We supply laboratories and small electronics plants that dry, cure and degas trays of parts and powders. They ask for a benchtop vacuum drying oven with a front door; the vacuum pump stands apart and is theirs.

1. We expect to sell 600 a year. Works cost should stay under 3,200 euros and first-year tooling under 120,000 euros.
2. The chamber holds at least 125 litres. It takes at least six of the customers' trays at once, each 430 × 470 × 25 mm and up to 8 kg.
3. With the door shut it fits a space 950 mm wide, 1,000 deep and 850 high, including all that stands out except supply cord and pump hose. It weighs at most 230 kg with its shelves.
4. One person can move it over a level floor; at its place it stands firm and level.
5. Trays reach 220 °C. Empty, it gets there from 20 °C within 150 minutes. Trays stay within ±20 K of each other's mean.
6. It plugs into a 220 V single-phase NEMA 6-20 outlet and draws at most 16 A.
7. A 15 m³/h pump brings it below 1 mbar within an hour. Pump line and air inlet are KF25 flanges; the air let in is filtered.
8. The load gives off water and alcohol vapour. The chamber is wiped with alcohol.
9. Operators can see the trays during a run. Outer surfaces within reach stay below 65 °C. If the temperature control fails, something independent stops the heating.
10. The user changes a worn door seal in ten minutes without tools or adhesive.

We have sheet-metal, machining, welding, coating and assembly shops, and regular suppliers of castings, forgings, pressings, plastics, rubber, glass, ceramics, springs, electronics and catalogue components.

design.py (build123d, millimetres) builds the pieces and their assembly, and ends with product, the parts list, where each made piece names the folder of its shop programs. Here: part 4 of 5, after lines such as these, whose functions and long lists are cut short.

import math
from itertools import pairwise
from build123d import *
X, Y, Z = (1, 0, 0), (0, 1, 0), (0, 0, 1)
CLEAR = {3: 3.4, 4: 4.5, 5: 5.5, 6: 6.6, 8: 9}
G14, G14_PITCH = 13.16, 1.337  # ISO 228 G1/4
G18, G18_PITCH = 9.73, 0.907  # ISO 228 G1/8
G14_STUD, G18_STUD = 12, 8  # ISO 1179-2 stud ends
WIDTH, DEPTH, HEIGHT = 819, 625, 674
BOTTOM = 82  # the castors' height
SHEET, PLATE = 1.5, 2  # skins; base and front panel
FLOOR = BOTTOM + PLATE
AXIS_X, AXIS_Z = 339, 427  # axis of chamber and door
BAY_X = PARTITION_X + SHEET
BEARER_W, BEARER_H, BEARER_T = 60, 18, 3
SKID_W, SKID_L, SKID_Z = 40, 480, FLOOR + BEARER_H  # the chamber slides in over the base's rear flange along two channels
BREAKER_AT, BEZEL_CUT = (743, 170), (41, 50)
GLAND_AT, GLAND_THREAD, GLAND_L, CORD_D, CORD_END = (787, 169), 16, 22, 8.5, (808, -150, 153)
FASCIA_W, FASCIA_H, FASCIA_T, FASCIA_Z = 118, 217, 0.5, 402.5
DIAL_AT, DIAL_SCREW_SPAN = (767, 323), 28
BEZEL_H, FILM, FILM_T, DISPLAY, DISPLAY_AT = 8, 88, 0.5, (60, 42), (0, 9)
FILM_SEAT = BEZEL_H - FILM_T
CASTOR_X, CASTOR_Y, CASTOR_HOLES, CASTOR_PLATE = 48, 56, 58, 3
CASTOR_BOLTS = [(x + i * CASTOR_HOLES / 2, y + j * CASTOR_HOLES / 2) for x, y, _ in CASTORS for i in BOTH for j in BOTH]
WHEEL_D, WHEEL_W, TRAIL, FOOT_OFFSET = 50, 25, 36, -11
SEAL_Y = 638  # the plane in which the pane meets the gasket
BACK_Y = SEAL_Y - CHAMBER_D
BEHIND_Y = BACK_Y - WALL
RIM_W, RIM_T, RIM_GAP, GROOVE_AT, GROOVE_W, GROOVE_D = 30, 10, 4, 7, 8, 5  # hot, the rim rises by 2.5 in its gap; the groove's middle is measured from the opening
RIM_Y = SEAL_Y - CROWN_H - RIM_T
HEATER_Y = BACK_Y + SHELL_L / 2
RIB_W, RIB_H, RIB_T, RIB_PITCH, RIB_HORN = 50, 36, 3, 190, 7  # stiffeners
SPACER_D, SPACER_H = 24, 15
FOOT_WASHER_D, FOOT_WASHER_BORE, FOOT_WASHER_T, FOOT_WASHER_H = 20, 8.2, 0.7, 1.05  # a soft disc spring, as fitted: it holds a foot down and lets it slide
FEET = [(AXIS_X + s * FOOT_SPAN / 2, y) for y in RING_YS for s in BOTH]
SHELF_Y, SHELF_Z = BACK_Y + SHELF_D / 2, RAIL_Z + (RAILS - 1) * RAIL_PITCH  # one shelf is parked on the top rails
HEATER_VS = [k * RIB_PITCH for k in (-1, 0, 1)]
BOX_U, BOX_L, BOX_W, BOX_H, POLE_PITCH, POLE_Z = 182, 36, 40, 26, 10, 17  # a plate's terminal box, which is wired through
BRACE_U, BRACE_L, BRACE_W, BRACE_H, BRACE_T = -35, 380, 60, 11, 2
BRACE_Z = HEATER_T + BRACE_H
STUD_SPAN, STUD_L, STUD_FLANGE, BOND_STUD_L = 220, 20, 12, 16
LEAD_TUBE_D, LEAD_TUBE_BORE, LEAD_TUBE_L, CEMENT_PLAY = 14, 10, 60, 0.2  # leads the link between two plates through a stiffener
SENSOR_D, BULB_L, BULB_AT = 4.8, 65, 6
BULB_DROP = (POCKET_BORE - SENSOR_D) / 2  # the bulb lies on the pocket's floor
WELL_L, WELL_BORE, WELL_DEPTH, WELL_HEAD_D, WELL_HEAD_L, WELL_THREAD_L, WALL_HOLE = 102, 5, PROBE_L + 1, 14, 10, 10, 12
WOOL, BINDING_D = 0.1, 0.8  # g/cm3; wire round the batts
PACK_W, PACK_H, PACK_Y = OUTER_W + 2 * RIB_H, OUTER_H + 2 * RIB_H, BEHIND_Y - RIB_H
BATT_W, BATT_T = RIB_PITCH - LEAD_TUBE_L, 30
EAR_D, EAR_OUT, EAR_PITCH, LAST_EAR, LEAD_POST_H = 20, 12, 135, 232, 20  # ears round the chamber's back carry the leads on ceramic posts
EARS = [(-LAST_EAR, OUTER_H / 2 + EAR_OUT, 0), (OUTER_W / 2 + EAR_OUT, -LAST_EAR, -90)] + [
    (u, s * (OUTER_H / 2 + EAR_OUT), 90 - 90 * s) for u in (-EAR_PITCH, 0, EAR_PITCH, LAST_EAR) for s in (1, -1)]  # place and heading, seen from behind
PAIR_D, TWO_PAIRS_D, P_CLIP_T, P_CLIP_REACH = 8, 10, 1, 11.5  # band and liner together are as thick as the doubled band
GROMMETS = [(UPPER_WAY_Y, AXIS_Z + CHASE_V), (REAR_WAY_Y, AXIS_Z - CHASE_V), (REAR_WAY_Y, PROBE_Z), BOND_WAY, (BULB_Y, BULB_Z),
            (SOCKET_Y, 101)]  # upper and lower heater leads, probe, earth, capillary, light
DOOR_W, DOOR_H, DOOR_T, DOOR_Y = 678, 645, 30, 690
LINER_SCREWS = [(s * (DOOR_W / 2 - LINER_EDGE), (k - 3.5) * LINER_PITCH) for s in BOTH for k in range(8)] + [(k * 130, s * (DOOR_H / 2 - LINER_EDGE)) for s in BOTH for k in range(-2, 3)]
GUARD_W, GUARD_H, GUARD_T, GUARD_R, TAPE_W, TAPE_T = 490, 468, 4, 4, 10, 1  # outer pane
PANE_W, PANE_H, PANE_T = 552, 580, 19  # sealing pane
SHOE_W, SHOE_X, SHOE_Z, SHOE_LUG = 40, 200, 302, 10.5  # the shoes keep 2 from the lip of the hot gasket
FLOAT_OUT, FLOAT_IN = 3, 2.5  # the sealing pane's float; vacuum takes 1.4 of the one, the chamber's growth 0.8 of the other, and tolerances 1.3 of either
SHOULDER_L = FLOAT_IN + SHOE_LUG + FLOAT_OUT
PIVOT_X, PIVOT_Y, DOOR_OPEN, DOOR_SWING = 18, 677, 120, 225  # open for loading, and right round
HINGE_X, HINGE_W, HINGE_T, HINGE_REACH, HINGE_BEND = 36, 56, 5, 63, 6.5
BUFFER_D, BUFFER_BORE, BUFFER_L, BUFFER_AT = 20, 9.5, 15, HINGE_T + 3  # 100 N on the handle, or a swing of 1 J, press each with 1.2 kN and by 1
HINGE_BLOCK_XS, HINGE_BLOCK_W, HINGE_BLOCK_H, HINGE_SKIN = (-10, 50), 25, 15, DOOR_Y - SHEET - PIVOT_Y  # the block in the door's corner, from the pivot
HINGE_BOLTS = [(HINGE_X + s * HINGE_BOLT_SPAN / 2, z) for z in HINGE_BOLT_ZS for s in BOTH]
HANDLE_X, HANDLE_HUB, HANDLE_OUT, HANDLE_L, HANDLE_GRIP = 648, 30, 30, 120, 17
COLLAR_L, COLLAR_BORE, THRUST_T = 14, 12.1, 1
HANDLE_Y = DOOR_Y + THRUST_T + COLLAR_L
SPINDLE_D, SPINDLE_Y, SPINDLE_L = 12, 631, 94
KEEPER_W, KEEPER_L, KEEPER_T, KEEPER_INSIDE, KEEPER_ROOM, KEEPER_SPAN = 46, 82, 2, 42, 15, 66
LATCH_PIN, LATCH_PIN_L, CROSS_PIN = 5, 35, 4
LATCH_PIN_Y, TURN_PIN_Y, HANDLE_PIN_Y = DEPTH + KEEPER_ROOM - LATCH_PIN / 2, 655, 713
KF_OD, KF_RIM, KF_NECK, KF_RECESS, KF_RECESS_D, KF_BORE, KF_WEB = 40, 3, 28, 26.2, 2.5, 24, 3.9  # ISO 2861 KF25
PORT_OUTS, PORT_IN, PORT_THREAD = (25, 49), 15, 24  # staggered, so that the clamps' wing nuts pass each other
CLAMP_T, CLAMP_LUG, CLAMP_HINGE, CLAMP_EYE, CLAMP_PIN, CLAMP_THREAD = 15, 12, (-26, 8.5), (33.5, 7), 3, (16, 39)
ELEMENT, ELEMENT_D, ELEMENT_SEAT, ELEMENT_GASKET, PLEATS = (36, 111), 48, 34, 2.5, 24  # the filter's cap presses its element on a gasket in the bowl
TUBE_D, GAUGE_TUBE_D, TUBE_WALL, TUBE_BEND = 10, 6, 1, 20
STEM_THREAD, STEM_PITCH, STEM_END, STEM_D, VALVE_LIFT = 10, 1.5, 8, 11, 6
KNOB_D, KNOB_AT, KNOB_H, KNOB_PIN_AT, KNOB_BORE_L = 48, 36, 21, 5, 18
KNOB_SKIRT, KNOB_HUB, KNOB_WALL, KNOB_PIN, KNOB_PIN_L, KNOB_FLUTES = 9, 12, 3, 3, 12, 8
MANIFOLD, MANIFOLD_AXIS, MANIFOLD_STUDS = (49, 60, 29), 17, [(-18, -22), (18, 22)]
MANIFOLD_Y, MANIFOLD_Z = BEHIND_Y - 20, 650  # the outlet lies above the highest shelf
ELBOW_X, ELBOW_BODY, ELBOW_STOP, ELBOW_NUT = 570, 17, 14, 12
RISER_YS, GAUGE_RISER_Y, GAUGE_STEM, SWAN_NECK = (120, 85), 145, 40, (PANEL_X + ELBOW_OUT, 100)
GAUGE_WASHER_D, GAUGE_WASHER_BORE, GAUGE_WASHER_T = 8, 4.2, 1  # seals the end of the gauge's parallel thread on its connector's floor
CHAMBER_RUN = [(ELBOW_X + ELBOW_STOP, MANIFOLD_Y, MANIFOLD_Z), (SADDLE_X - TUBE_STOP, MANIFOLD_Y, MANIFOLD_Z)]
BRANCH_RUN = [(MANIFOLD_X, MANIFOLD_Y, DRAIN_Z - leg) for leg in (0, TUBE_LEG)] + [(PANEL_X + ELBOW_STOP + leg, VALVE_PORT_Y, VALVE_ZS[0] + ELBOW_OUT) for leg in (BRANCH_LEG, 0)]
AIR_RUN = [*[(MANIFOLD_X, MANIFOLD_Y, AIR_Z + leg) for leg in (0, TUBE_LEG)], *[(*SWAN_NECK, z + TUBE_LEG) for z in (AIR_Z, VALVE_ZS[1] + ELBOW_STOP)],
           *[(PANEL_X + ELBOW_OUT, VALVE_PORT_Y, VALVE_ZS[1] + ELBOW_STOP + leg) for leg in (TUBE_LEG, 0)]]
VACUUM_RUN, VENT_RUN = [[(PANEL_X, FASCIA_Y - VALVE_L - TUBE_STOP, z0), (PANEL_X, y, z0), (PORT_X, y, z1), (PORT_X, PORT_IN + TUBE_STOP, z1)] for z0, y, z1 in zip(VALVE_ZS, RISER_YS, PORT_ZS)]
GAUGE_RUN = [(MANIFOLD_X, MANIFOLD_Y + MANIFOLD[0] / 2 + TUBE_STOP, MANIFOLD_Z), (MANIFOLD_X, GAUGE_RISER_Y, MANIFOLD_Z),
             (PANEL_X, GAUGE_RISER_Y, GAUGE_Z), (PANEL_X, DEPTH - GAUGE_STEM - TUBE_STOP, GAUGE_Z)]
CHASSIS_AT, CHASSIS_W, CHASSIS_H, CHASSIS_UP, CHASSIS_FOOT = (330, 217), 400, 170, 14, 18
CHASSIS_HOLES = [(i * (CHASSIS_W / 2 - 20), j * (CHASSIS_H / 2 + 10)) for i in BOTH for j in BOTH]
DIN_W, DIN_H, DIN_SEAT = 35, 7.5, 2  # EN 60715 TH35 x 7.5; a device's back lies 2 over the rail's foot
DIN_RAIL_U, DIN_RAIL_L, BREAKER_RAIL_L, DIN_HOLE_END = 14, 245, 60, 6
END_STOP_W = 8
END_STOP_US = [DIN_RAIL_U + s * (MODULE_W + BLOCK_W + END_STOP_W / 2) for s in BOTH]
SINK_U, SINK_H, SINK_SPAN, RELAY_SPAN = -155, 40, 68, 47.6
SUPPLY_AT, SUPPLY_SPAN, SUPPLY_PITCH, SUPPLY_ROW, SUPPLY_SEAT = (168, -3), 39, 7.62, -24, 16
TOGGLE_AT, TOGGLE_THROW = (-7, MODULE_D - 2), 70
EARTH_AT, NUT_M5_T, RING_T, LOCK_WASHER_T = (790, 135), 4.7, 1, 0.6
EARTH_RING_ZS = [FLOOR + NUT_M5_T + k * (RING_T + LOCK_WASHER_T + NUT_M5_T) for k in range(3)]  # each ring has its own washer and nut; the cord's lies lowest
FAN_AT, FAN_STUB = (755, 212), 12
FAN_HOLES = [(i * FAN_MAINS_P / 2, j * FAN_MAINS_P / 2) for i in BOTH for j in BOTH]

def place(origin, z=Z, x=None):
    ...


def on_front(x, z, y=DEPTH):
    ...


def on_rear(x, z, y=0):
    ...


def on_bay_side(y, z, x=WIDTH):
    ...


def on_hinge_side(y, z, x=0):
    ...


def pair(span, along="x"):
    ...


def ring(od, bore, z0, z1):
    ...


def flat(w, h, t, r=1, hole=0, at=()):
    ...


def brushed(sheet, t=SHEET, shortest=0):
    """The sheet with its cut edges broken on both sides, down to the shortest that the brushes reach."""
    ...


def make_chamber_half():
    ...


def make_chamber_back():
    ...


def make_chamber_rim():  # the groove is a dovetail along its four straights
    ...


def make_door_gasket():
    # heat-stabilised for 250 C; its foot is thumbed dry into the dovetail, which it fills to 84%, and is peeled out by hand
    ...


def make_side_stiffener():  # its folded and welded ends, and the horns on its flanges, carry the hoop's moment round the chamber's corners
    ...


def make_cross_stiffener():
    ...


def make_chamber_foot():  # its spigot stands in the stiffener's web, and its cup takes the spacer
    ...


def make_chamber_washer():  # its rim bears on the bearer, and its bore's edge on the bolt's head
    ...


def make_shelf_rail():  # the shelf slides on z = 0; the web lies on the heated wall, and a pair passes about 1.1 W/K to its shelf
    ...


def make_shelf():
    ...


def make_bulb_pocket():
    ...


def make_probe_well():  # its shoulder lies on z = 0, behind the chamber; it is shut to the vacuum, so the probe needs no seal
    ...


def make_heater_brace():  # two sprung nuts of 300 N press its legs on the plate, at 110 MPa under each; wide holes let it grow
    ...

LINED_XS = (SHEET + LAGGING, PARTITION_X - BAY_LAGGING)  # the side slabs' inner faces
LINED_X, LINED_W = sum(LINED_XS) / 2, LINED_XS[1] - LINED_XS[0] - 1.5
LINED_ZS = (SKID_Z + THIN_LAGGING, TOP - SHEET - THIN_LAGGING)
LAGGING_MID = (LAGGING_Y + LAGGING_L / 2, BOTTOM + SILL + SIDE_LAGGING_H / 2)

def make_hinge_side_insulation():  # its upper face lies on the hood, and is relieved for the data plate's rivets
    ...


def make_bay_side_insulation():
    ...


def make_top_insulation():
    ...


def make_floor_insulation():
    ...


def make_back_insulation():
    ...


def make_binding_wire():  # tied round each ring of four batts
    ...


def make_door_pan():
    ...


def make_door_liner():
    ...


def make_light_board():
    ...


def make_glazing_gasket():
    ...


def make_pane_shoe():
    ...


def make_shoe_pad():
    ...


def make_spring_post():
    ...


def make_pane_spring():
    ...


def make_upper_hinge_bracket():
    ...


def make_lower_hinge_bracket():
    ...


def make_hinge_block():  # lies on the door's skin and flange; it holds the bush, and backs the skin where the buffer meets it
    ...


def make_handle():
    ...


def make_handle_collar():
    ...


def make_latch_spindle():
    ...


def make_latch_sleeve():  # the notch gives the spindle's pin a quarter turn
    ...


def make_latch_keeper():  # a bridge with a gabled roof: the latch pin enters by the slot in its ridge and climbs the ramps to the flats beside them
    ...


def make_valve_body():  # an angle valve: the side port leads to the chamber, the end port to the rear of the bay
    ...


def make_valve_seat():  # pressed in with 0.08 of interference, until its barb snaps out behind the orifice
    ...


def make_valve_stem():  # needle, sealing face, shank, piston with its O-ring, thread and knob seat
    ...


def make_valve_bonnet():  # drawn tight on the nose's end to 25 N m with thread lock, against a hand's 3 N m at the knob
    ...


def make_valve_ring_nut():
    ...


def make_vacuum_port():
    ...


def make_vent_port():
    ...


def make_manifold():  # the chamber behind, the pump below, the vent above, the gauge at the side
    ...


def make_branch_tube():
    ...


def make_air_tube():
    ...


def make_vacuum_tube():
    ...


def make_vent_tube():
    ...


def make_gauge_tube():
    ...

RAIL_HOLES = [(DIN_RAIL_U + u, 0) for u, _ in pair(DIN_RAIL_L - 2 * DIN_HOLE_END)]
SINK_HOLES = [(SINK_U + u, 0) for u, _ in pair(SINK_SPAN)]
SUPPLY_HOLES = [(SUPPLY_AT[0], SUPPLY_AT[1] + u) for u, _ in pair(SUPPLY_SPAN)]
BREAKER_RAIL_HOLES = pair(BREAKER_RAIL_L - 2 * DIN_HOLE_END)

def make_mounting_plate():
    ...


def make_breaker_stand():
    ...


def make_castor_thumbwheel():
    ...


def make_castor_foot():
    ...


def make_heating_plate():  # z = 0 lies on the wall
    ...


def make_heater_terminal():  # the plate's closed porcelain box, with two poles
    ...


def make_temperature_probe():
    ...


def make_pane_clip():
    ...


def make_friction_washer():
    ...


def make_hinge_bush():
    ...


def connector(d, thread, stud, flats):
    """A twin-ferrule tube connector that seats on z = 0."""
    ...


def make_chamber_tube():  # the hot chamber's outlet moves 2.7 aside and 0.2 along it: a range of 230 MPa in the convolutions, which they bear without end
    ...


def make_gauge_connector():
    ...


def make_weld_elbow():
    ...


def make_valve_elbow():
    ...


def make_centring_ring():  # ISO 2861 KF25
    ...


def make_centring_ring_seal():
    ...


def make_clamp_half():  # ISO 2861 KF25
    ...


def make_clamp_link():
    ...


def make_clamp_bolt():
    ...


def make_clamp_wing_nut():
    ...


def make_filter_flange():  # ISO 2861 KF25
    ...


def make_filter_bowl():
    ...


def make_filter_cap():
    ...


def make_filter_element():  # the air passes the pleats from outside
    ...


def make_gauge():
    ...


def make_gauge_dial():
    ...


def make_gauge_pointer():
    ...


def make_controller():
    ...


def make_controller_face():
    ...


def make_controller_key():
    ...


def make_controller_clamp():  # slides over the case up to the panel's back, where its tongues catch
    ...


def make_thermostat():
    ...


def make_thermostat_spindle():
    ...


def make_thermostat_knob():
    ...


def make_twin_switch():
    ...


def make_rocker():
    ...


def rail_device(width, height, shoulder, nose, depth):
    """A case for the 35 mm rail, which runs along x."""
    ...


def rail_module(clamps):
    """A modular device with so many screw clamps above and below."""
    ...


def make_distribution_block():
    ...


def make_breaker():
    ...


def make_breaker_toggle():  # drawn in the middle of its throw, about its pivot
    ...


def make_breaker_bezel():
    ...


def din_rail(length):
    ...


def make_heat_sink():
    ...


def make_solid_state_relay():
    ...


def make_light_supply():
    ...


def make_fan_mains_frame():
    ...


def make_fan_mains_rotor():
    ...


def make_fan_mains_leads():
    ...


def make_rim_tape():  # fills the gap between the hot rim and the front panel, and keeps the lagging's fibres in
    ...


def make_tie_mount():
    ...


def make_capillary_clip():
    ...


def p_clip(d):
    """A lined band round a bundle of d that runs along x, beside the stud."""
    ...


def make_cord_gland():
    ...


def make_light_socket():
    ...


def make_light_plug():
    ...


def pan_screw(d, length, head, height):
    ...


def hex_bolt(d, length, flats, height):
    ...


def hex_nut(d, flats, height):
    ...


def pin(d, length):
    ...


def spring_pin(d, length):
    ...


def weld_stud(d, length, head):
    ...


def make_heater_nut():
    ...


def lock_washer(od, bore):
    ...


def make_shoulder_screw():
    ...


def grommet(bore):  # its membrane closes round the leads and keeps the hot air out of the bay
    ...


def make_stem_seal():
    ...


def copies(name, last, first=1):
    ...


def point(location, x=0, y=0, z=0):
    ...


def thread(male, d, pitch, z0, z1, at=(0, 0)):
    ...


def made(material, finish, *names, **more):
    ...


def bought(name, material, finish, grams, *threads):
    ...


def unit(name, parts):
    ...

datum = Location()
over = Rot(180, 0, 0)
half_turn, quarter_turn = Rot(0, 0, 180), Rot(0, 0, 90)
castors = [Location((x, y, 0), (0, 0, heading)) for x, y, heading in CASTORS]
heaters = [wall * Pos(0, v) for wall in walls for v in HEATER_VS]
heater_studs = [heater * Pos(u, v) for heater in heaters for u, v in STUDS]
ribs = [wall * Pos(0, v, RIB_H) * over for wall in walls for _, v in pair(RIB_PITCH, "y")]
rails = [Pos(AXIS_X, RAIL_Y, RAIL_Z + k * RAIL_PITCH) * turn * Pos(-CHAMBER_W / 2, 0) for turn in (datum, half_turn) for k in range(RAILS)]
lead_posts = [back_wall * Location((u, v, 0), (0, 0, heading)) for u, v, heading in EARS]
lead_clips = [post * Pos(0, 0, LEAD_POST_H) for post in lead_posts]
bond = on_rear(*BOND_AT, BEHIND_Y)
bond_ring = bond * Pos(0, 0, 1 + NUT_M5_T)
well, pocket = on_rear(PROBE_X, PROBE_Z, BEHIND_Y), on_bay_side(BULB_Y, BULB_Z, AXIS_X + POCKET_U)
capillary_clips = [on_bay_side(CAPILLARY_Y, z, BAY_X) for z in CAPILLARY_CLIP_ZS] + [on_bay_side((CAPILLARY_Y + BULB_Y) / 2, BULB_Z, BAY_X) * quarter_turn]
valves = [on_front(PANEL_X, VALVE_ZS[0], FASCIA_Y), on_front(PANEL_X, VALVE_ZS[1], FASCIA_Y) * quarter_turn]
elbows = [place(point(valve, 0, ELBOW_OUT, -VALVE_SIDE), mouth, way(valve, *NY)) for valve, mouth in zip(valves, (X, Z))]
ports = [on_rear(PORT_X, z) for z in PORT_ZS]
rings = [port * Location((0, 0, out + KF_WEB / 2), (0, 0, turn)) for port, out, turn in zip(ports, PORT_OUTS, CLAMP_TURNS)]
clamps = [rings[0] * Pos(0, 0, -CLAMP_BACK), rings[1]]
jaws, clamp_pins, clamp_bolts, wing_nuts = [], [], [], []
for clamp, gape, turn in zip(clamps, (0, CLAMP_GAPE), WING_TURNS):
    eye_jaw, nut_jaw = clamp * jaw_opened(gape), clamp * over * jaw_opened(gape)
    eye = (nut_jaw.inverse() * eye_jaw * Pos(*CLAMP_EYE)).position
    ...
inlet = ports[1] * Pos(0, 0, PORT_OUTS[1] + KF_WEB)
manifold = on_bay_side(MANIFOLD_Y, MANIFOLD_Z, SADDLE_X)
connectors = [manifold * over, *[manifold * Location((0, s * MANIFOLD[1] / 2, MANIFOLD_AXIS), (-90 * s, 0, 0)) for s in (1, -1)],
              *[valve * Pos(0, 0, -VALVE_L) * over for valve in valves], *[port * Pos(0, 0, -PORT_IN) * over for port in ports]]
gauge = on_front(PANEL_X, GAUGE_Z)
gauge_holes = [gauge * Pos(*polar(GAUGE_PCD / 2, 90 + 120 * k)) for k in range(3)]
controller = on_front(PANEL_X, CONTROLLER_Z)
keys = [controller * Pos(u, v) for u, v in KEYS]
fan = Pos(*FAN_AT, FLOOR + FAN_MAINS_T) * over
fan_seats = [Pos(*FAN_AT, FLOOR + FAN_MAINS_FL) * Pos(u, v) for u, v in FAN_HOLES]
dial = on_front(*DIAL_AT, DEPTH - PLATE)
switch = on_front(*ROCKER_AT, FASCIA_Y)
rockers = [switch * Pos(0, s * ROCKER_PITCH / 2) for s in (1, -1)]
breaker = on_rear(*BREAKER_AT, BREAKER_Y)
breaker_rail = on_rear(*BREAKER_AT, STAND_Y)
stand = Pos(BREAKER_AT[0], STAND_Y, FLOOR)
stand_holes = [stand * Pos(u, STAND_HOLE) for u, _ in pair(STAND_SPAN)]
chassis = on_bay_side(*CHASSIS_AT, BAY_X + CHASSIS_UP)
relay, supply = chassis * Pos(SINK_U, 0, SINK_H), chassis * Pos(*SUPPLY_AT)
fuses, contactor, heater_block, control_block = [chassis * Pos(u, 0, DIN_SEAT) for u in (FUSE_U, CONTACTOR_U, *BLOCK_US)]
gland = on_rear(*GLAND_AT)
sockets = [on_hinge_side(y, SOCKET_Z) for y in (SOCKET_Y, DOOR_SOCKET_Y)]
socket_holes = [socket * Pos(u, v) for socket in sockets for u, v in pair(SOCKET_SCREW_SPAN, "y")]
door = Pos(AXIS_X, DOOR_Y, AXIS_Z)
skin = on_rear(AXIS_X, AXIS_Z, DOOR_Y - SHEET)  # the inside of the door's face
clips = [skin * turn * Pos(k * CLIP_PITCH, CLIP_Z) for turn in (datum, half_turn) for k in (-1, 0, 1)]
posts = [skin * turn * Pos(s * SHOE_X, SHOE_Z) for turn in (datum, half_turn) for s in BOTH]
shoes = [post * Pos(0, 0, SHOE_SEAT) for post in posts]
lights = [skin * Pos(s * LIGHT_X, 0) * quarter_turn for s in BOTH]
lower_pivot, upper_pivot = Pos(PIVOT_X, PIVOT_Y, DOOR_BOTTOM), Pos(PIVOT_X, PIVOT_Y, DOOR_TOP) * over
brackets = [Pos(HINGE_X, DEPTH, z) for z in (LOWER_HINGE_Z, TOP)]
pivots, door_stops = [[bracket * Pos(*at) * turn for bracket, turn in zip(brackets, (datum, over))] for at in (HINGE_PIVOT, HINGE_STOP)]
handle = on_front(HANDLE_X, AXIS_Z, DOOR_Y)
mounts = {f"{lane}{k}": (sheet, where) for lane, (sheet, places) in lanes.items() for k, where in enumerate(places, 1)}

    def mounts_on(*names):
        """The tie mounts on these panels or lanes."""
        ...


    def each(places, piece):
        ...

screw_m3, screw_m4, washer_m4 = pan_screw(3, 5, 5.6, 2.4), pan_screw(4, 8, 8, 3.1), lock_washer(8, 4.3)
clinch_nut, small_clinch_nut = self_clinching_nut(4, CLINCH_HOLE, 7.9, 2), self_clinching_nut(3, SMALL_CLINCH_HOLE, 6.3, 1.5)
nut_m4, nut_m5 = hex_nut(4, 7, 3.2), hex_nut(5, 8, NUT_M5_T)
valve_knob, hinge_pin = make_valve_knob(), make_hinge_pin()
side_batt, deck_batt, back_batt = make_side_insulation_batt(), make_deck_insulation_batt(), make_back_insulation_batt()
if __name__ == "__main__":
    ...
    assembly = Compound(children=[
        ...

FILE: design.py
        *each([c * Pos(FOOT_OFFSET, 0) for c in castors], make_castor_thumbwheel()),  # Castor thumbwheel
        *each([c * Pos(FOOT_OFFSET, 0) for c in castors], make_castor_foot()),  # Castor foot
        *each([Pos(x, y, BOTTOM - CASTOR_PLATE) * over for x, y in CASTOR_BOLTS], hex_bolt(6, 12, 10, 4)),  # Castor bolt

        *each([on_front(AXIS_X, AXIS_Z, BACK_Y) * turn for turn in (datum, half_turn)], make_chamber_half()),  # Chamber half
        on_front(AXIS_X, AXIS_Z, BEHIND_Y) * make_chamber_back(),  # Chamber back-1
        on_front(AXIS_X, AXIS_Z, RIM_Y) * make_chamber_rim(),  # Chamber rim-1
        on_front(AXIS_X, AXIS_Z, RIM_Y) * make_rim_tape(),  # Rim tape-1
        on_front(AXIS_X, AXIS_Z, RIM_Y + RIM_T) * make_door_gasket(),  # Door gasket-1
        *each(ribs[:4], make_side_stiffener()),  # Side stiffener
        *each(ribs[4:], make_cross_stiffener()),  # Cross stiffener
        *each([Pos(x, y, AXIS_Z - PACK_H / 2) * over for x, y in FEET], make_chamber_foot()),  # Chamber foot
        *each([Pos(x, y, SKID_Z + BEARER_T) for x, y in FEET], ring(SPACER_D, CLEAR[8], 0, SPACER_H)),  # Ceramic spacer
        *each([Pos(x, y, SKID_Z - BEARER_T) * over for x, y in FEET], make_chamber_washer()),  # Chamber washer
        *each([Pos(x, y, SKID_Z - BEARER_T - FOOT_WASHER_H) * over for x, y in FEET], hex_bolt(8, 35, 13, 5.3)),  # Chamber bolt
        *each(rails, make_shelf_rail()),  # Shelf rail
        Pos(AXIS_X, SHELF_Y, SHELF_Z) * make_shelf(),  # Shelf-1
        well * make_probe_well(),  # Probe well-1
        well * Pos(0, 0, WELL_HEAD_L) * make_temperature_probe(),  # Temperature probe-1
        pocket * make_bulb_pocket(),  # Bulb pocket-1
        pocket * Pos(0, -BULB_DROP, BULB_AT) * pin(SENSOR_D, BULB_L),  # Thermostat bulb-1
        *each(heaters, make_heating_plate()),  # Heating plate
        *each(heaters, make_heater_terminal()),  # Heater terminal
        *each([heater * Pos(BRACE_U, 0, BRACE_Z) * over for heater in heaters], make_heater_brace()),  # Heater brace
        *each(heater_studs, weld_stud(5, STUD_L, STUD_FLANGE)),  # Heater stud
        *each([stud * Pos(0, 0, BRACE_Z) for stud in heater_studs], make_heater_nut()),  # Heater nut
        *each([rib * on_front(BOX_U, RIB_H - POLE_Z, -LEAD_TUBE_L / 2) for rib in ribs], ring(LEAD_TUBE_D, LEAD_TUBE_BORE, 0, LEAD_TUBE_L)),  # Lead tube
        *each(lead_posts, ring(12, CLEAR[4], 0, LEAD_POST_H)),  # Lead spacer
        *each(lead_clips[:-2], p_clip(PAIR_D)),  # Lead clip
        *each(lead_clips[-2:], p_clip(TWO_PAIRS_D)),  # Large lead clip
        *each([clip * Pos(0, 0, P_CLIP_T) for clip in lead_clips], hex_bolt(4, 25, 7, 2.8)),  # Lead bolt
        bond * weld_stud(5, BOND_STUD_L, STUD_FLANGE),  # Bond stud-1
        *each([bond_ring * Pos(0, 0, z) for z in (-NUT_M5_T, RING_T + LOCK_WASHER_T)], nut_m5),  # Bond nut
        on_hinge_side(*LAGGING_MID, LINED_XS[0]) * make_hinge_side_insulation(),  # Hinge side insulation-1
        on_bay_side(*LAGGING_MID, LINED_XS[1]) * make_bay_side_insulation(),  # Bay side insulation-1
        Pos(LINED_X, LAGGING_MID[0], LINED_ZS[1]) * make_top_insulation(),  # Top insulation-1
        Pos(LINED_X, LAGGING_MID[0], SKID_Z) * make_floor_insulation(),  # Floor insulation-1
        on_rear(LINED_X, sum(LINED_ZS) / 2 - 1, PACK_Y) * make_back_insulation(),  # Back insulation-1
        *each(heaters[:6], side_batt),  # Side insulation batt
        *each(heaters[6:12], deck_batt),  # Deck insulation batt
        *each(heaters[12:], back_batt),  # Back insulation batt
        *each([on_front(AXIS_X, AXIS_Z, HEATER_Y + v) for v in HEATER_VS], make_binding_wire()),  # Binding wire

        on_bay_side(MANIFOLD_Y, MANIFOLD_Z, ELBOW_X) * make_weld_elbow(),  # Weld elbow-1
        manifold * make_manifold(),  # Manifold-1
        *each([manifold * Pos(u, v, -PLATE) for u, v in MANIFOLD_STUDS], pin(4, 38)),  # Manifold stud
        *each([manifold * Pos(u, v, MANIFOLD[2]) for u, v in MANIFOLD_STUDS], nut_m4),  # Manifold nut
        *each(connectors, connector(TUBE_D, G14, G14_STUD, 19)),  # Tube connector
        *each(elbows, make_valve_elbow()),  # Valve elbow
        manifold * Location((MANIFOLD[0] / 2, 0, MANIFOLD_AXIS), (0, 90, 0)) * connector(GAUGE_TUBE_D, G18, G18_STUD, 14),  # Small connector-1
        gauge * Pos(0, 0, -GAUGE_STEM) * over * make_gauge_connector(),  # Gauge connector-1
        gauge * Pos(0, 0, -GAUGE_STEM) * over * ring(GAUGE_WASHER_D, GAUGE_WASHER_BORE, 0, GAUGE_WASHER_T),  # Gauge washer-1
        place(CHAMBER_RUN[0], X) * make_chamber_tube(),  # Chamber tube-1
        Location(BRANCH_RUN[0]) * make_branch_tube(),  # Branch tube-1
        Location(AIR_RUN[0]) * make_air_tube(),  # Air tube-1
        Location(VACUUM_RUN[0]) * make_vacuum_tube(),  # Vacuum tube-1
        Location(VENT_RUN[0]) * make_vent_tube(),  # Vent tube-1
        Location(GAUGE_RUN[0]) * make_gauge_tube(),  # Gauge tube-1
        *each(valves, make_valve_body()),  # Valve body
        *each(valves, make_valve_seat()),  # Valve seat
        *each(valves, make_valve_stem()),  # Valve stem
        *each(valves, make_stem_seal()),  # Stem seal
        *each(valves, make_valve_ring_nut()),  # Valve ring nut
        *each(valves, make_valve_bonnet()),  # Valve bonnet
        valves[0] * Pos(0, 0, KNOB_AT) * valve_knob,  # Vacuum knob-1
        valves[1] * Pos(0, 0, KNOB_AT) * valve_knob,  # Vent knob-1
        *each([valve * Location((-KNOB_PIN_L / 2, 0, KNOB_AT + KNOB_PIN_AT), (0, 90, 0)) for valve in valves], spring_pin(KNOB_PIN, KNOB_PIN_L)),  # Knob pin
        ports[0] * make_vacuum_port(),  # Vacuum port-1
        ports[1] * make_vent_port(),  # Vent port-1
        *each([port * Pos(0, 0, -SHEET) * over for port in ports], hex_nut(PORT_THREAD, 30, 6)),  # Port nut
        *each(rings, make_centring_ring()),  # Centring ring
        *each(rings, make_centring_ring_seal()),  # Centring ring seal
        *each(jaws, make_clamp_half()),  # Clamp half
        *each(clamps, make_clamp_link()),  # Clamp link
        *each([at * Pos(0, 0, -8) for at in clamp_pins], pin(CLAMP_PIN, 16)),  # Clamp pin
        *each(clamp_bolts, make_clamp_bolt()),  # Clamp bolt
        *each(wing_nuts, make_clamp_wing_nut()),  # Clamp wing nut
        inlet * make_filter_flange(),  # Filter flange-1
        inlet * make_filter_bowl(),  # Filter bowl-1
        inlet * ring(ELEMENT_D - 2, KF_BORE + 2, ELEMENT_SEAT, ELEMENT_SEAT + ELEMENT_GASKET),  # Filter gasket-1
        inlet * make_filter_element(),  # Filter element-1
        inlet * make_filter_cap(),  # Filter cap-1
        gauge * make_gauge(),  # Gauge-1
        gauge * make_gauge_dial(),  # Gauge dial-1
        gauge * Rot(0, 0, -45) * make_gauge_pointer(),  # Gauge pointer-1
        gauge * Pos(0, 0, 6) * pin(48, 2),  # Gauge window-1
        *each([hole * Pos(0, 0, 1.5) for hole in gauge_holes], screw_m3),  # Gauge screw
        *each([hole * Pos(0, 0, -PLATE) * over for hole in gauge_holes], small_clinch_nut),  # Gauge nut

        controller * make_controller(),  # Controller-1
        controller * Pos(0, 0, FILM_SEAT) * make_controller_face(),  # Controller face-1
        controller * Pos(*DISPLAY_AT, FILM_SEAT) * flat(*DISPLAY, FILM_T),  # Controller display-1
        *each(keys, make_controller_key()),  # Controller key
        controller * Pos(0, 0, -PLATE) * make_controller_clamp(),  # Controller clamp-1
        dial * make_thermostat(),  # Thermostat-1
        dial * make_thermostat_spindle(),  # Thermostat spindle-1
        dial * make_thermostat_knob(),  # Thermostat knob-1
        *each([dial * Pos(u, 0, PLATE + FASCIA_T) for u, _ in pair(DIAL_SCREW_SPAN)], screw_m4),  # Thermostat screw
        switch * make_twin_switch(),  # Twin switch-1
        *each(rockers, make_rocker()),  # Rocker
        stand * make_breaker_stand(),  # Breaker stand-1
        *each([hole * Pos(0, 0, -PLATE) * over for hole in stand_holes + [breaker_rail * Pos(u, v) for u, v in BREAKER_RAIL_HOLES]], clinch_nut),  # Stand nut
        *each([hole * Pos(0, 0, PLATE) for hole in stand_holes] + [breaker_rail * Pos(u, v, 1) for u, v in BREAKER_RAIL_HOLES], screw_m4),  # Stand screw
        breaker_rail * din_rail(BREAKER_RAIL_L),  # Breaker rail-1
        breaker * make_breaker(),  # Breaker-1
        breaker * Location((0, *TOGGLE_AT), (-TOGGLE_THROW / 2, 0, 0)) * make_breaker_toggle(),  # Breaker toggle-1
        on_rear(*BREAKER_AT) * make_breaker_bezel(),  # Breaker bezel-1
        gland * make_cord_gland(),  # Cord gland-1
        gland * Pos(0, 0, -SHEET) * over * hex_nut(GLAND_THREAD, 22, 5),  # Gland nut-1
        Pos(*EARTH_AT, BOTTOM) * pin(5, 30),  # Earth stud-1
        *each([Pos(*EARTH_AT, z + RING_T) for z in EARTH_RING_ZS] + [bond_ring * Pos(0, 0, RING_T)], lock_washer(10, 5.3)),  # Earth washer
        *each([Pos(*EARTH_AT, FLOOR)] + [Pos(*EARTH_AT, z + RING_T + LOCK_WASHER_T) for z in EARTH_RING_ZS], nut_m5),  # Earth nut
        chassis * make_mounting_plate(),  # Mounting plate-1
        *each([chassis * Pos(u, v, -CHASSIS_UP - SHEET) for u, v in CHASSIS_HOLES], pin(4, 10)),  # Plate stud
        *each([chassis * Pos(u, v, SHEET - CHASSIS_UP) for u, v in CHASSIS_HOLES], nut_m4),  # Plate nut
        *each([chassis * Pos(u, v, -SHEET) * over for u, v in RAIL_HOLES + SINK_HOLES], clinch_nut),  # Device nut
        *each([chassis * Pos(u, v, 1) for u, v in RAIL_HOLES] + [chassis * Pos(u, v, 3) for u, v in SINK_HOLES] + [relay * Pos(u, v, 3) for u, v in pair(RELAY_SPAN, "y")], screw_m4),  # Device screw
        chassis * Pos(DIN_RAIL_U, 0) * din_rail(DIN_RAIL_L),  # Device rail-1
        fuses * rail_module(2),  # Control fuse-1
        contactor * rail_module(4),  # Contactor-1
        *each([heater_block, control_block], make_distribution_block()),  # Distribution block
        *each([chassis * Pos(u, 0, DIN_SEAT) for u in END_STOP_US], rail_device(END_STOP_W, 44, 20, 20, 32)),  # End stop
        chassis * Pos(SINK_U, 0) * make_heat_sink(),  # Heat sink-1
        relay * make_solid_state_relay(),  # Solid state relay-1
        supply * make_light_supply(),  # Light supply-1
        *each([chassis * Pos(u, v, -SHEET) * over for u, v in SUPPLY_HOLES], screw_m3),  # Supply screw
        fan * make_fan_mains_frame(),  # Fan frame-1
        fan * make_fan_mains_rotor(),  # Fan rotor-1
        fan * make_fan_mains_leads(),  # Fan leads-1
        *each([Pos(*FAN_AT) * Pos(u, v, BOTTOM) for u, v in FAN_HOLES], pin(4, 12)),  # Fan stud
        *each(fan_seats, washer_m4),  # Fan washer
        *each([seat * Pos(0, 0, LOCK_WASHER_T) for seat in fan_seats], nut_m4),  # Fan nut
        *each([on_bay_side(y, z, BAY_X) for y, z in GROMMETS[:2]], grommet(12)),  # Heater grommet
        *each([on_bay_side(y, z, BAY_X) for y, z in GROMMETS[2:]], grommet(6.5)),  # Grommet
        *each([where for _, where in mounts.values()], make_tie_mount()),  # Tie mount
        *each(capillary_clips, make_capillary_clip()),  # Capillary clip
        *each(sockets, make_light_socket()),  # Light socket
        *each(sockets, make_light_plug()),  # Light plug
        *each([hole * Pos(0, 0, 1.5) for hole in socket_holes], screw_m3),  # Socket screw
        *each([hole * Pos(0, 0, -SHEET) * over for hole in socket_holes], small_clinch_nut),  # Socket nut

        door * brushed(make_door_pan()),  # Door pan-1
        door * brushed(make_door_liner()),  # Door liner-1
        *each([skin * Pos(u, v, DOOR_T - SHEET) for u, v in LINER_SCREWS], pan_screw(3.5, 9.5, 6.6, 2.9)),  # Liner screw
        skin * make_glazing_gasket(),  # Glazing gasket-1
        skin * Pos(0, 0, TAPE_T) * flat(GUARD_W, GUARD_H, GUARD_T, GUARD_R),  # Guard pane-1
        *each(clips, weld_stud(4, 12, 10)),  # Clip stud
        *each(clips, make_pane_clip()),  # Pane clip
        *each([clip * Pos(0, 0, TAPE_T + GUARD_T + 3) for clip in clips], nut_m4),  # Clip nut
        *each(lights, make_light_board()),  # Light board
        on_front(AXIS_X, AXIS_Z, SEAL_Y) * flat(PANE_W, PANE_H, PANE_T, 20),  # Sealing pane-1
        *each(posts, make_spring_post()),  # Spring post
        *each([shoe * over for shoe in shoes], make_pane_spring()),  # Pane spring
        *each(shoes, make_pane_shoe()),  # Pane shoe
        *each(shoes, make_shoe_pad()),  # Shoe pad

        *each([shoe * Pos(0, 0, SHOE_LUG + FLOAT_OUT) for shoe in shoes], make_shoulder_screw()),  # Shoulder screw
        brackets[0] * make_lower_hinge_bracket(),  # Lower hinge bracket-1
        brackets[1] * make_upper_hinge_bracket(),  # Upper hinge bracket-1
        *each([on_front(x, z, DEPTH + HINGE_T) for x, z in HINGE_BOLTS], hex_bolt(6, 14, 10, 4)),  # Hinge bolt
        *each(pivots, hinge_pin),  # Hinge pin
        *each(door_stops, hinge_pin),  # Stop pin
        *each(door_stops, ring(BUFFER_D, BUFFER_BORE, BUFFER_AT, BUFFER_AT + BUFFER_L)),  # Door buffer
        *each([Pos(point(pivot, z=SHEET + HINGE_BLOCK_H / 2)) for pivot in (lower_pivot, upper_pivot)], make_hinge_block()),  # Hinge block
        *each([lower_pivot, upper_pivot], make_hinge_bush()),  # Hinge bush
        handle * make_latch_sleeve(),  # Latch sleeve-1
        handle * ring(28, SPINDLE_D + 0.5, 0, THRUST_T),  # Handle washer-1
        handle * Pos(0, 0, THRUST_T) * make_friction_washer(),  # Friction washer-1
        handle * Pos(0, 0, THRUST_T) * make_handle_collar(),  # Handle collar-1
        on_front(HANDLE_X, AXIS_Z, HANDLE_Y) * make_handle(),  # Handle-1
        on_front(HANDLE_X, AXIS_Z, SPINDLE_Y) * make_latch_spindle(),  # Latch spindle-1
        on_bay_side(HANDLE_PIN_Y, AXIS_Z, HANDLE_X - 14) * spring_pin(4, 28),  # Handle pin-1
        Pos(HANDLE_X, TURN_PIN_Y, AXIS_Z - 10.5) * spring_pin(4, 16),  # Turn pin-1
        Pos(HANDLE_X, LATCH_PIN_Y, AXIS_Z - LATCH_PIN_L / 2) * spring_pin(LATCH_PIN, LATCH_PIN_L),  # Latch pin-1
        on_front(HANDLE_X, AXIS_Z) * make_latch_keeper(),  # Latch keeper-1
        *each([on_front(HANDLE_X, AXIS_Z + u, DEPTH + KEEPER_T) for u, _ in pair(KEEPER_SPAN)], hex_bolt(5, 12, 8, 3.5)),  # Keeper screw
    ])

    WHITE = "#ecebe8 paint"
    pieces = {
        **made("steel DC01", WHITE, "Base", "Hood", "Front panel", "Bay rear panel", "Partition", "Manifold saddle", "Cover lintel", "Cover ledge", "Rear cover", "Side cover", "Cover tongue", "Door pan", "Door liner"),
        **made("mild steel S235", WHITE, "Castor bar", "Bearer", "Skid", "Skid stop", "Hinge nut plate", "Keeper nut plate", "Spring post", "Hinge block", "Latch sleeve"),
        **made("galvanised steel DX51D", "zinc steel", "Mounting plate", "Breaker stand"),
        **made("PC", "black plastic", "Fascia"),
        **made("PET", "black plastic", "Long tag", "Short tag"),
        **made("PET", "#f08a24 plastic", "Heat tag", "Valve tag"),
        **made("PET", "#f0d020 plastic", "Shock tag"),
        **made("stainless steel 316L", "stainless", "Chamber half", "Chamber back", "Chamber rim", "Probe well", "Shelf rail", "Manifold",
               "Branch tube", "Air tube", "Vacuum tube", "Vent tube", "Gauge tube"),
        **made("stainless steel 304", "stainless", "Side stiffener", "Cross stiffener", "Chamber foot", "Upper hinge bracket", "Lower hinge bracket", "Hinge pin", "Latch spindle",
               "Handle collar", "Heater brace", "Bulb pocket"),
        **made("ceramic fibre board", "#d9cfa8 felt", "Hinge side insulation", "Bay side insulation", "Top insulation", "Floor insulation", "Back insulation"),
        **made("stainless steel 304", "stainless", "Stop pin", folder="hinge_pin"),
        **made("stainless spring steel 301", "stainless", "Pane spring"),
        **made("aluminium 5052-H32", "aluminium", "Shelf"),
        **made("aluminium 5052-H32", "#6f7172 paint", "Data plate"),
        **made("aluminium 6063-T6", "aluminium", "Pane shoe"),
        **made("silicone", "#d8d4cc rubber", "Door gasket", "Glazing gasket", "Shoe pad"),
        **made("bakelite", "black plastic", "Handle"),
        **made("steel DC01", "zinc steel", "Latch keeper"),
        **made("FR4", "white plastic", "Light board"),
        **made("PEEK", "#c8b99c plastic", "Valve seat"),
        **made("stainless steel 316L", "stainless", "Vacuum port", "Vent port", "Valve body", "Valve stem"),
        **made("brass C360", "nickel", "Valve bonnet", "Valve ring nut"),
        **made("PA6-GF30", "black plastic", "Vacuum knob", folder="valve_knob"),
        **made("PA6-GF30", "#d42430 plastic", "Vent knob", folder="valve_knob"),

        **{name: {"bought": "ISO7045 M4x8"} for name in ("Cover screw", "Thermostat screw", "Stand screw", "Device screw")},
        **{name: {"bought": "ISO7045 M3x5"} for name in ("Gauge screw", "Supply screw", "Socket screw")},
        **{name: {"bought": "CLINCH M4"} for name in ("Hood nut", "Base nut", "Bay nut", "Lintel nut", "Stand nut", "Device nut")},
        **{name: {"bought": "CLINCH M3"} for name in ("Gauge nut", "Socket nut")},
        **{name: {"bought": "ISO4032 M4"} for name in ("Manifold nut", "Plate nut", "Clip nut", "Fan nut")},
        "Castor bolt": {"bought": "ISO4017 M6x12"},  # castor, hinge, keeper and shoulder screws are set with thread lock
        "Hinge bolt": {"bought": "ISO4017 M6x14"},
        "Bond nut": {"bought": "ISO4032 M5", "material": "stainless steel 304", "finish": "stainless"},
        "Heater nut": bought("hexagon nut M5 with captive conical spring washer 9.5, stainless", "stainless steel 304", "stainless", 1.4, thread(False, 5, 0.8, 0, LOCK_WASHER_T + 4)),
        "Lead bolt": {"bought": "ISO4017 M4x25", "material": "stainless steel 304", "finish": "stainless"},
        **unit("mica heating plate 460 x 110 x 3, 220 V 200 W, stainless sheath, with a covered porcelain terminal block, 450 C", {
            "Heating plate": ("stainless steel 304", "stainless", 630), "Heater terminal": ("steatite", "white ceramic", 60)}),
        "Earth nut": {"bought": "ISO4032 M5"},
        "Earth washer": bought("serrated lock washer M5, DIN 6798 A, 5.3 x 10 x 0.6, stainless", "stainless spring steel 301", "stainless", 0.25),
        **{name: bought("serrated lock washer M4, DIN 6798 A, 4.3 x 8, stainless", "stainless spring steel 301", "stainless", 0.15) for name in ("Fan washer", "Cover washer")},
        "Chamber bolt": {"bought": "ISO4017 M8x35", "material": "stainless steel 304", "finish": "stainless"},  # set a quarter turn past finger tight, with high-temperature thread lock
        "Chamber washer": bought("disc spring washer 20 x 8.2 x 0.7, free height 1.35, stainless", "stainless spring steel 301", "stainless", 1.4),
        "Keeper screw": {"bought": "ISO4017 M5x12"},
        "Liner screw": {"bought": "TAPPING 3.5x9.5"},
        **{name: bought(f"coiled spring pin {size}, heavy duty, ISO 8748, stainless", "stainless spring steel 301", "stainless", grams)
           for name, size, grams in (("Latch pin", "5 x 35", 4.1), ("Handle pin", "4 x 28", 2.1), ("Turn pin", "4 x 16", 1.2), ("Knob pin", "3 x 12", 0.5))},
        "Stem seal": {"bought": "ORING 11x2", "material": "rubber FKM"},
        **{name: bought(f"wide-flange weld stud M5 x {length}, flange {STUD_FLANGE}, stainless A2", "stainless steel 304", "stainless", grams, thread(True, 5, 0.8, 1, length))
           for name, length, grams in (("Heater stud", STUD_L, 3.3), ("Bond stud", BOND_STUD_L, 2.8))},
        "Lead tube": bought("steatite tube 14 x 10 x 60, ground outside, ends rounded", "steatite", "white ceramic", 12),
        "Lead spacer": bought("steatite spacer 12 x 4.5 x 20", "steatite", "white ceramic", 5.2),
        **{name: bought(f"band clamp for cable {d}, 12 wide, hole 4.3, stainless, with a woven glass liner, 550 C", "stainless steel 304", "stainless", 3)
           for name, d in (("Lead clip", PAIR_D), ("Large lead clip", TWO_PAIRS_D))},
        **{f"{name} insulation batt": bought(f"stone wool insulation slab {BATT_T} thick, 100 kg/m3, 650 C, faced with glass tissue, cut to size and notched", "mineral wool felt", "#d9cfa8 felt",
                                             round(WOOL * strip.volume / 1000)) for name, strip in (("Side", side_batt), ("Deck", deck_batt), ("Back", back_batt))},
        "Binding wire": {**bought("soft binding wire 0.8, stainless, 2.4 m off the spool", "stainless steel 304", "stainless", 9.5), "flexible": True},
        "Tie mount": bought("self-adhesive tie mount 19 x 19, four-way, heat-stabilised nylon", "PA6", "white plastic", 0.8),
        "Capillary clip": bought("self-adhesive snap clip 13 x 13 for a wire of 1.2", "PA6", "white plastic", 0.4),
        "Clip stud": bought("wide-flange weld stud M4 x 12, flange 10, steel 4.8, copper plated", "mild steel S235", "copper plated steel", 1.5, thread(True, 4, 0.7, 1, 12)),
        "Earth stud": {"bought": "STUD M5x30"},
        "Manifold stud": {"bought": "STUD M4x38"},
        "Plate stud": {"bought": "STUD M4x10"},
        "Fan stud": {"bought": "STUD M4x12"},
        "Plate rivet": {"bought": "RIVET 2.5x2", "material": "aluminium", "finish": "aluminium"},
        "Shoulder screw": bought("shoulder screw 8 x 16, M6, ISO 7379, stainless", "stainless steel 304", "stainless", 13, thread(True, 6, 1, -SHOULDER_L, -SHOULDER_L - 11)),
        "Ceramic spacer": bought("steatite spacer 24 x 9 x 15", "steatite", "white ceramic", 16),
        "Rim tape": bought("knitted glass-fibre stove tape 6 x 4, 2.25 m off the roll, 550 C", "fabric", "white felt", 36),
        "Hinge bush": bought("flanged wrapped bronze bush 10 x 12 x 17, flange 18", "phosphor bronze", "bronze", 6),
        "Door buffer": bought("polyurethane buffer sleeve 20 x 9.5 x 15, 90 Shore A", "rubber PU", "black rubber", 4.3),
        "Handle washer": bought("nylon thrust washer 12.5 x 28 x 1", "PA6", "black plastic", 0.6),
        "Friction washer": bought("curved spring washer 12.5 x 24 x 0.4, free height 2.6, stainless", "stainless spring steel 301", "stainless", 1),
        "Pane clip": bought("glass retaining clip 29 x 14, step 5, glass-filled nylon", "PA6-GF30", "white plastic", 2.5),
        "Sealing pane": bought("toughened glass 552 x 580 x 19, edges ground to size within 1", "glass", "clear", 15200),
        "Guard pane": bought("toughened glass 490 x 468 x 4, edges ground", "glass", "clear", 2290),
        **unit("levelling castor, nylon wheel 50 x 25, plate 73, M12 lead screw foot, 250 kg", {
            "Castor plate": ("zinc steel", "zinc steel", 260), "Castor body": ("aluminium A380", "#dcd8c8 paint", 290), "Castor wheel": ("PA6", "black plastic", 55),
            "Castor thumbwheel": ("PA6-GF30", "#74101f plastic", 35), "Castor foot": ("steel, with an NBR sole", "black paint", 130)}),
        **unit("flush slide latch 80 x 30, snap-in, sprung bolt", {"Cover latch": ("PA6", "grey plastic", 12), "Cover latch bolt": ("PA6", "grey plastic", 9)}),
        "Temperature probe": bought("temperature probe K, 4.8 x 110, M6, glass-braided cable, 400 C", "stainless steel 304", "stainless", 25, thread(True, 6, 1, 0, -8)),
        "Weld elbow": bought("weld elbow for tube 10, twin ferrule, 316L", "stainless steel 316L", "stainless", 75),
        "Chamber tube": bought("convoluted tube with plain cuffs 10 x 1, 28 convolutions of 14 x 0.2, 120 long, 316L", "stainless steel 316L", "stainless", 22),
        "Tube connector": bought("tube connector 10 x G1/4 male, twin ferrule, 316, FKM face seal", "stainless steel 316", "stainless", 42, thread(True, G14, G14_PITCH, 0, -G14_STUD)),
        "Valve elbow": bought("adjustable elbow connector 10 x G1/4 male, twin ferrule, 316, lock nut with FKM seal", "stainless steel 316", "stainless", 70,
                              {"male": True, "d": G14, "pitch": G14_PITCH, "from": [ELBOW_BODY, 0, 0], "to": [ELBOW_BODY + G14_STUD, 0, 0]}),
        "Small connector": bought("tube connector 6 x G1/8 male, twin ferrule, 316, FKM face seal", "stainless steel 316", "stainless", 25, thread(True, G18, G18_PITCH, 0, -G18_STUD)),
        "Gauge connector": bought("gauge connector 6 x G1/8 female, twin ferrule, 316", "stainless steel 316", "stainless", 28, thread(False, G18, G18_PITCH, GAUGE_WASHER_T, -8)),
        "Gauge washer": bought("flat sealing washer 8 x 4.2 x 1 for a G1/8 gauge, soft copper", "copper", "copper", 0.3),
        "Port nut": bought("bulkhead nut M24 x 1.5, 30 across flats", "brass", "nickel", 16, thread(False, PORT_THREAD, 1.5, 0, 6)),
        **unit("NW25 seal carrier, stainless, with FKM O-ring 28 x 5", {"Centring ring": ("stainless steel 304", "stainless", 7.6), "Centring ring seal": ("rubber FKM", "black rubber", 3.8)}),
        **unit("cast swing clamp for NW25 flanges, link hinge, eye bolt M5 with wing nut", {
            "Clamp half": ("stainless steel 304", "stainless", 70), "Clamp link": ("stainless steel 304", "chrome", 5.6), "Clamp pin": ("stainless steel 304", "chrome", 0.9),
            "Clamp bolt": ("stainless steel 304", "chrome", 6, thread(True, 5, 0.8, *CLAMP_THREAD)), "Clamp wing nut": ("stainless steel 304", "chrome", 7, thread(False, 5, 0.8, 0, 13))}),
        **unit("inlet filter KF25, canister 79 x 115 with element", {
            "Filter flange": ("aluminium", "aluminium", 20), "Filter bowl": ("PA6", "black plastic", 60), "Filter cap": ("PA6", "black plastic", 35),
            "Filter element": ("PET", "white felt", 30), "Filter gasket": ("rubber NBR", "black rubber", 3)}),
        **unit("vacuum gauge 50, oil-filled, front flange 71, back entry G1/8, -1 to 0 bar", {
            "Gauge": ("stainless steel 304", "chrome", 160, thread(True, G18, G18_PITCH, 9 - GAUGE_STEM, -GAUGE_STEM)), "Gauge dial": ("aluminium", "white paint", 4),
            "Gauge pointer": ("aluminium", "black paint", 0.2), "Gauge window": ("PC", "clear", 4)}),
        **unit("panel temperature controller 96 x 96, 12 V output for SSR, PID with LCD, timer, buzzer and limit relay 3 A, type K input, 220 V 5 W", {
            "Controller": ("ABS V0", "light grey plastic", 280), "Controller face": ("PET", "black plastic", 3), "Controller display": ("PC", "#1560f0, lit", 2),
            "Controller key": ("ABS V0", "light grey plastic", 0.6), "Controller clamp": ("ABS V0", "grey plastic", 12)}),
        **unit("capillary thermostat 50-300 C, 16 A, bulb 4.8 x 65, tube 800, over-temperature cut-out", {
            "Thermostat": ("zinc steel", "zinc steel", 65, *[thread(False, 4, 0.7, 0, -6.5, at) for at in pair(DIAL_SCREW_SPAN)]),
            "Thermostat spindle": ("zinc steel", "zinc steel", 6), "Thermostat bulb": ("copper", "copper", 8)}),
        "Thermostat knob": bought("thermostat knob with skirt 39, push-on, D shaft 6", "ABS", "black plastic", 8),
        **unit("twin lit rocker switch 30 x 26, snap-in, 2 x 10 A 250 V", {"Twin switch": ("PA6 V0", "black plastic", 12), "Rocker": ("PC", "#2fae8c plastic", 1)}),
        **unit("circuit breaker 2-pole C20 400 V", {"Breaker": ("PA6-GF30 V0", "#dfe4ea plastic", 200), "Breaker toggle": ("PA6-GF30 V0", "#1f6fd0 plastic", 5)}),
        "Breaker bezel": bought("snap-in panel bezel for a 2-pole breaker, 46 x 54", "ABS V0", "black plastic", 5),
        "Breaker rail": bought("DIN rail 35 x 7.5, 60 long", "zinc steel", "zinc steel", 20),
        "Device rail": bought("DIN rail 35 x 7.5, 245 long", "zinc steel", "zinc steel", 82),
        "Contactor": bought("modular contactor 2-pole 25 A, coil 220 V AC", "PA6-GF30 V0", "light grey plastic", 200),
        "Control fuse": bought("rail fuse holder 2-pole 10 x 38, with two fuses 2 A", "PA6-GF30 V0", "light grey plastic", 120),
        "Distribution block": bought("rail terminal block for distribution, 2 poles x 8 ways, 100 A, brass bars", "PA6-GF30 V0", "grey plastic", 120),
        "End stop": bought("screw end clamp for a 35 mm rail", "PA6-GF30 V0", "dark grey plastic", 9),
        "Heat sink": bought("heat sink for a solid state relay 80 x 50 x 40, 2.2 K/W", "aluminium", "aluminium", 190, *[thread(False, 4, 0.7, SINK_H, SINK_H - 8, at) for at in pair(RELAY_SPAN, "y")]),
        "Solid state relay": bought("zero-crossing solid state relay 60 x 45, 40 A at 240 V AC, input 12 V DC", "aluminium base, potted", "white plastic", 103),
        "Light supply": bought("caged LED power supply, 220 V AC to 12 V DC, 15 W", "aluminium", "aluminium", 130, *[thread(False, 3, 0.5, 0, 4, at) for at in pair(SUPPLY_SPAN, "y")]),
        **unit("mains axial fan 92 x 92 x 25, 230 V, 58 m3/h, with shaded-pole motor 12 W", {
            "Fan frame": ("die-cast aluminium", "black paint", 167), "Fan rotor": ("steel hub with pa6 blades", "dark grey plastic", 103), "Fan leads": ("copper wire in pvc", "black plastic", 0.3)}),
        **unit("dome cable gland M16 x 1.5 with collar and lock nut, black nylon, for cord 8.5", {
            "Cord gland": ("PA6", "black plastic", 8, thread(True, GLAND_THREAD, 1.5, 0, -8)), "Gland nut": ("PA6", "black plastic", 1.5, thread(False, GLAND_THREAD, 1.5, 0, 5))}),
        **{name: bought(f"push-in silicone membrane grommet, hole 20, panel 1.5, for cables of {size}", "silicone", "black rubber", 2) for name, size in (("Heater grommet", "9 to 12"), ("Grommet", "2 to 7"))},
        "Light socket": bought("GX aviation connector, 16 mm flange socket, 3 pins, 125 V, 7 A", "zinc", "nickel", 14, thread(True, 15, 1, 3, 9)),
        "Light plug": bought("GX aviation elbow plug GX16-3, 3 contacts, 125 V, 7 A", "zinc", "nickel", 24, thread(False, 15, 1, 4.5, 9)),
    }

    VALVES = ("vacuum valve", "vent valve")
    KNOBS = ("Vacuum knob-1", "Vent knob-1")
    PORTS = ("Vacuum port-1", "Vent port-1")
    KEY_NAMES = ("set key", "shift key", "down key", "up key")
    LEAD_CLIPS = copies("Lead clip", len(EARS) - 2) + copies("Large lead clip", 2)
    BATTS = copies("Side insulation batt", 6) + copies("Deck insulation batt", 6) + copies("Back insulation batt", 3)
    RUBBERS = copies("Heater grommet", 2) + copies("Grommet", len(GROMMETS) - 2)
    FOUR = range(1, 5)

    bodies = {
        "cabinet": ["Base-1"],
        "door": ["Door pan-1", "Door liner-1", *copies("Liner screw", len(LINER_SCREWS)), "Glazing gasket-1", "Guard pane-1", *copies("Clip stud", 6), *copies("Pane clip", 6), *copies("Clip nut", 6),
                 *copies("Light board", 2), *copies("Spring post", 4), *copies("Pane spring", 4), *copies("Shoulder screw", 4), *copies("Hinge block", 2),
                 *copies("Hinge bush", 2), "Latch sleeve-1", "Handle washer-1", "Light socket-2", "Light plug-2", *copies("Socket screw", 4, 3), *copies("Socket nut", 4, 3),
                 "Heat tag-1", *mounts_on("Door pan-1")],
        "handle": ["Handle-1", "Handle collar-1", "Friction washer-1", "Latch spindle-1", "Handle pin-1", "Turn pin-1", "Latch pin-1"],
        "sealing pane": ["Sealing pane-1", *copies("Pane shoe", 4), *copies("Shoe pad", 4)],
        **{name: [f"Valve stem-{k}", f"Stem seal-{k}", knob, f"Knob pin-{k}"] for k, (name, knob) in enumerate(zip(VALVES, KNOBS), 1)},
        "shelf": ["Shelf-1"],
        "pump clamp": [*copies("Clamp half", 2), "Clamp link-1", *copies("Clamp pin", 3), "Clamp bolt-1", "Clamp wing nut-1"],
        "gauge pointer": ["Gauge pointer-1"],
        "limit dial": ["Thermostat spindle-1", "Thermostat knob-1"],
        "power switch": ["Rocker-1"],
        "light switch": ["Rocker-2"],
        "breaker": ["Breaker toggle-1"],
        "fan": ["Fan rotor-1"],
        **{name: [f"Controller key-{k}"] for k, name in enumerate(KEY_NAMES, 1)},
        **{f"cover latch {k}": [f"Cover latch bolt-{k}"] for k in (1, 2)},
        **{f"{body} {k}": [f"Castor {piece}-{k}"] for k in FOUR for body, piece in (("swivel", "body"), ("wheel", "wheel"), ("thumbwheel", "thumbwheel"), ("foot", "foot"))},
    }

    opened = {"handle": 90, "door": DOOR_OPEN}
    valve_turns = 360 * VALVE_LIFT / STEM_PITCH
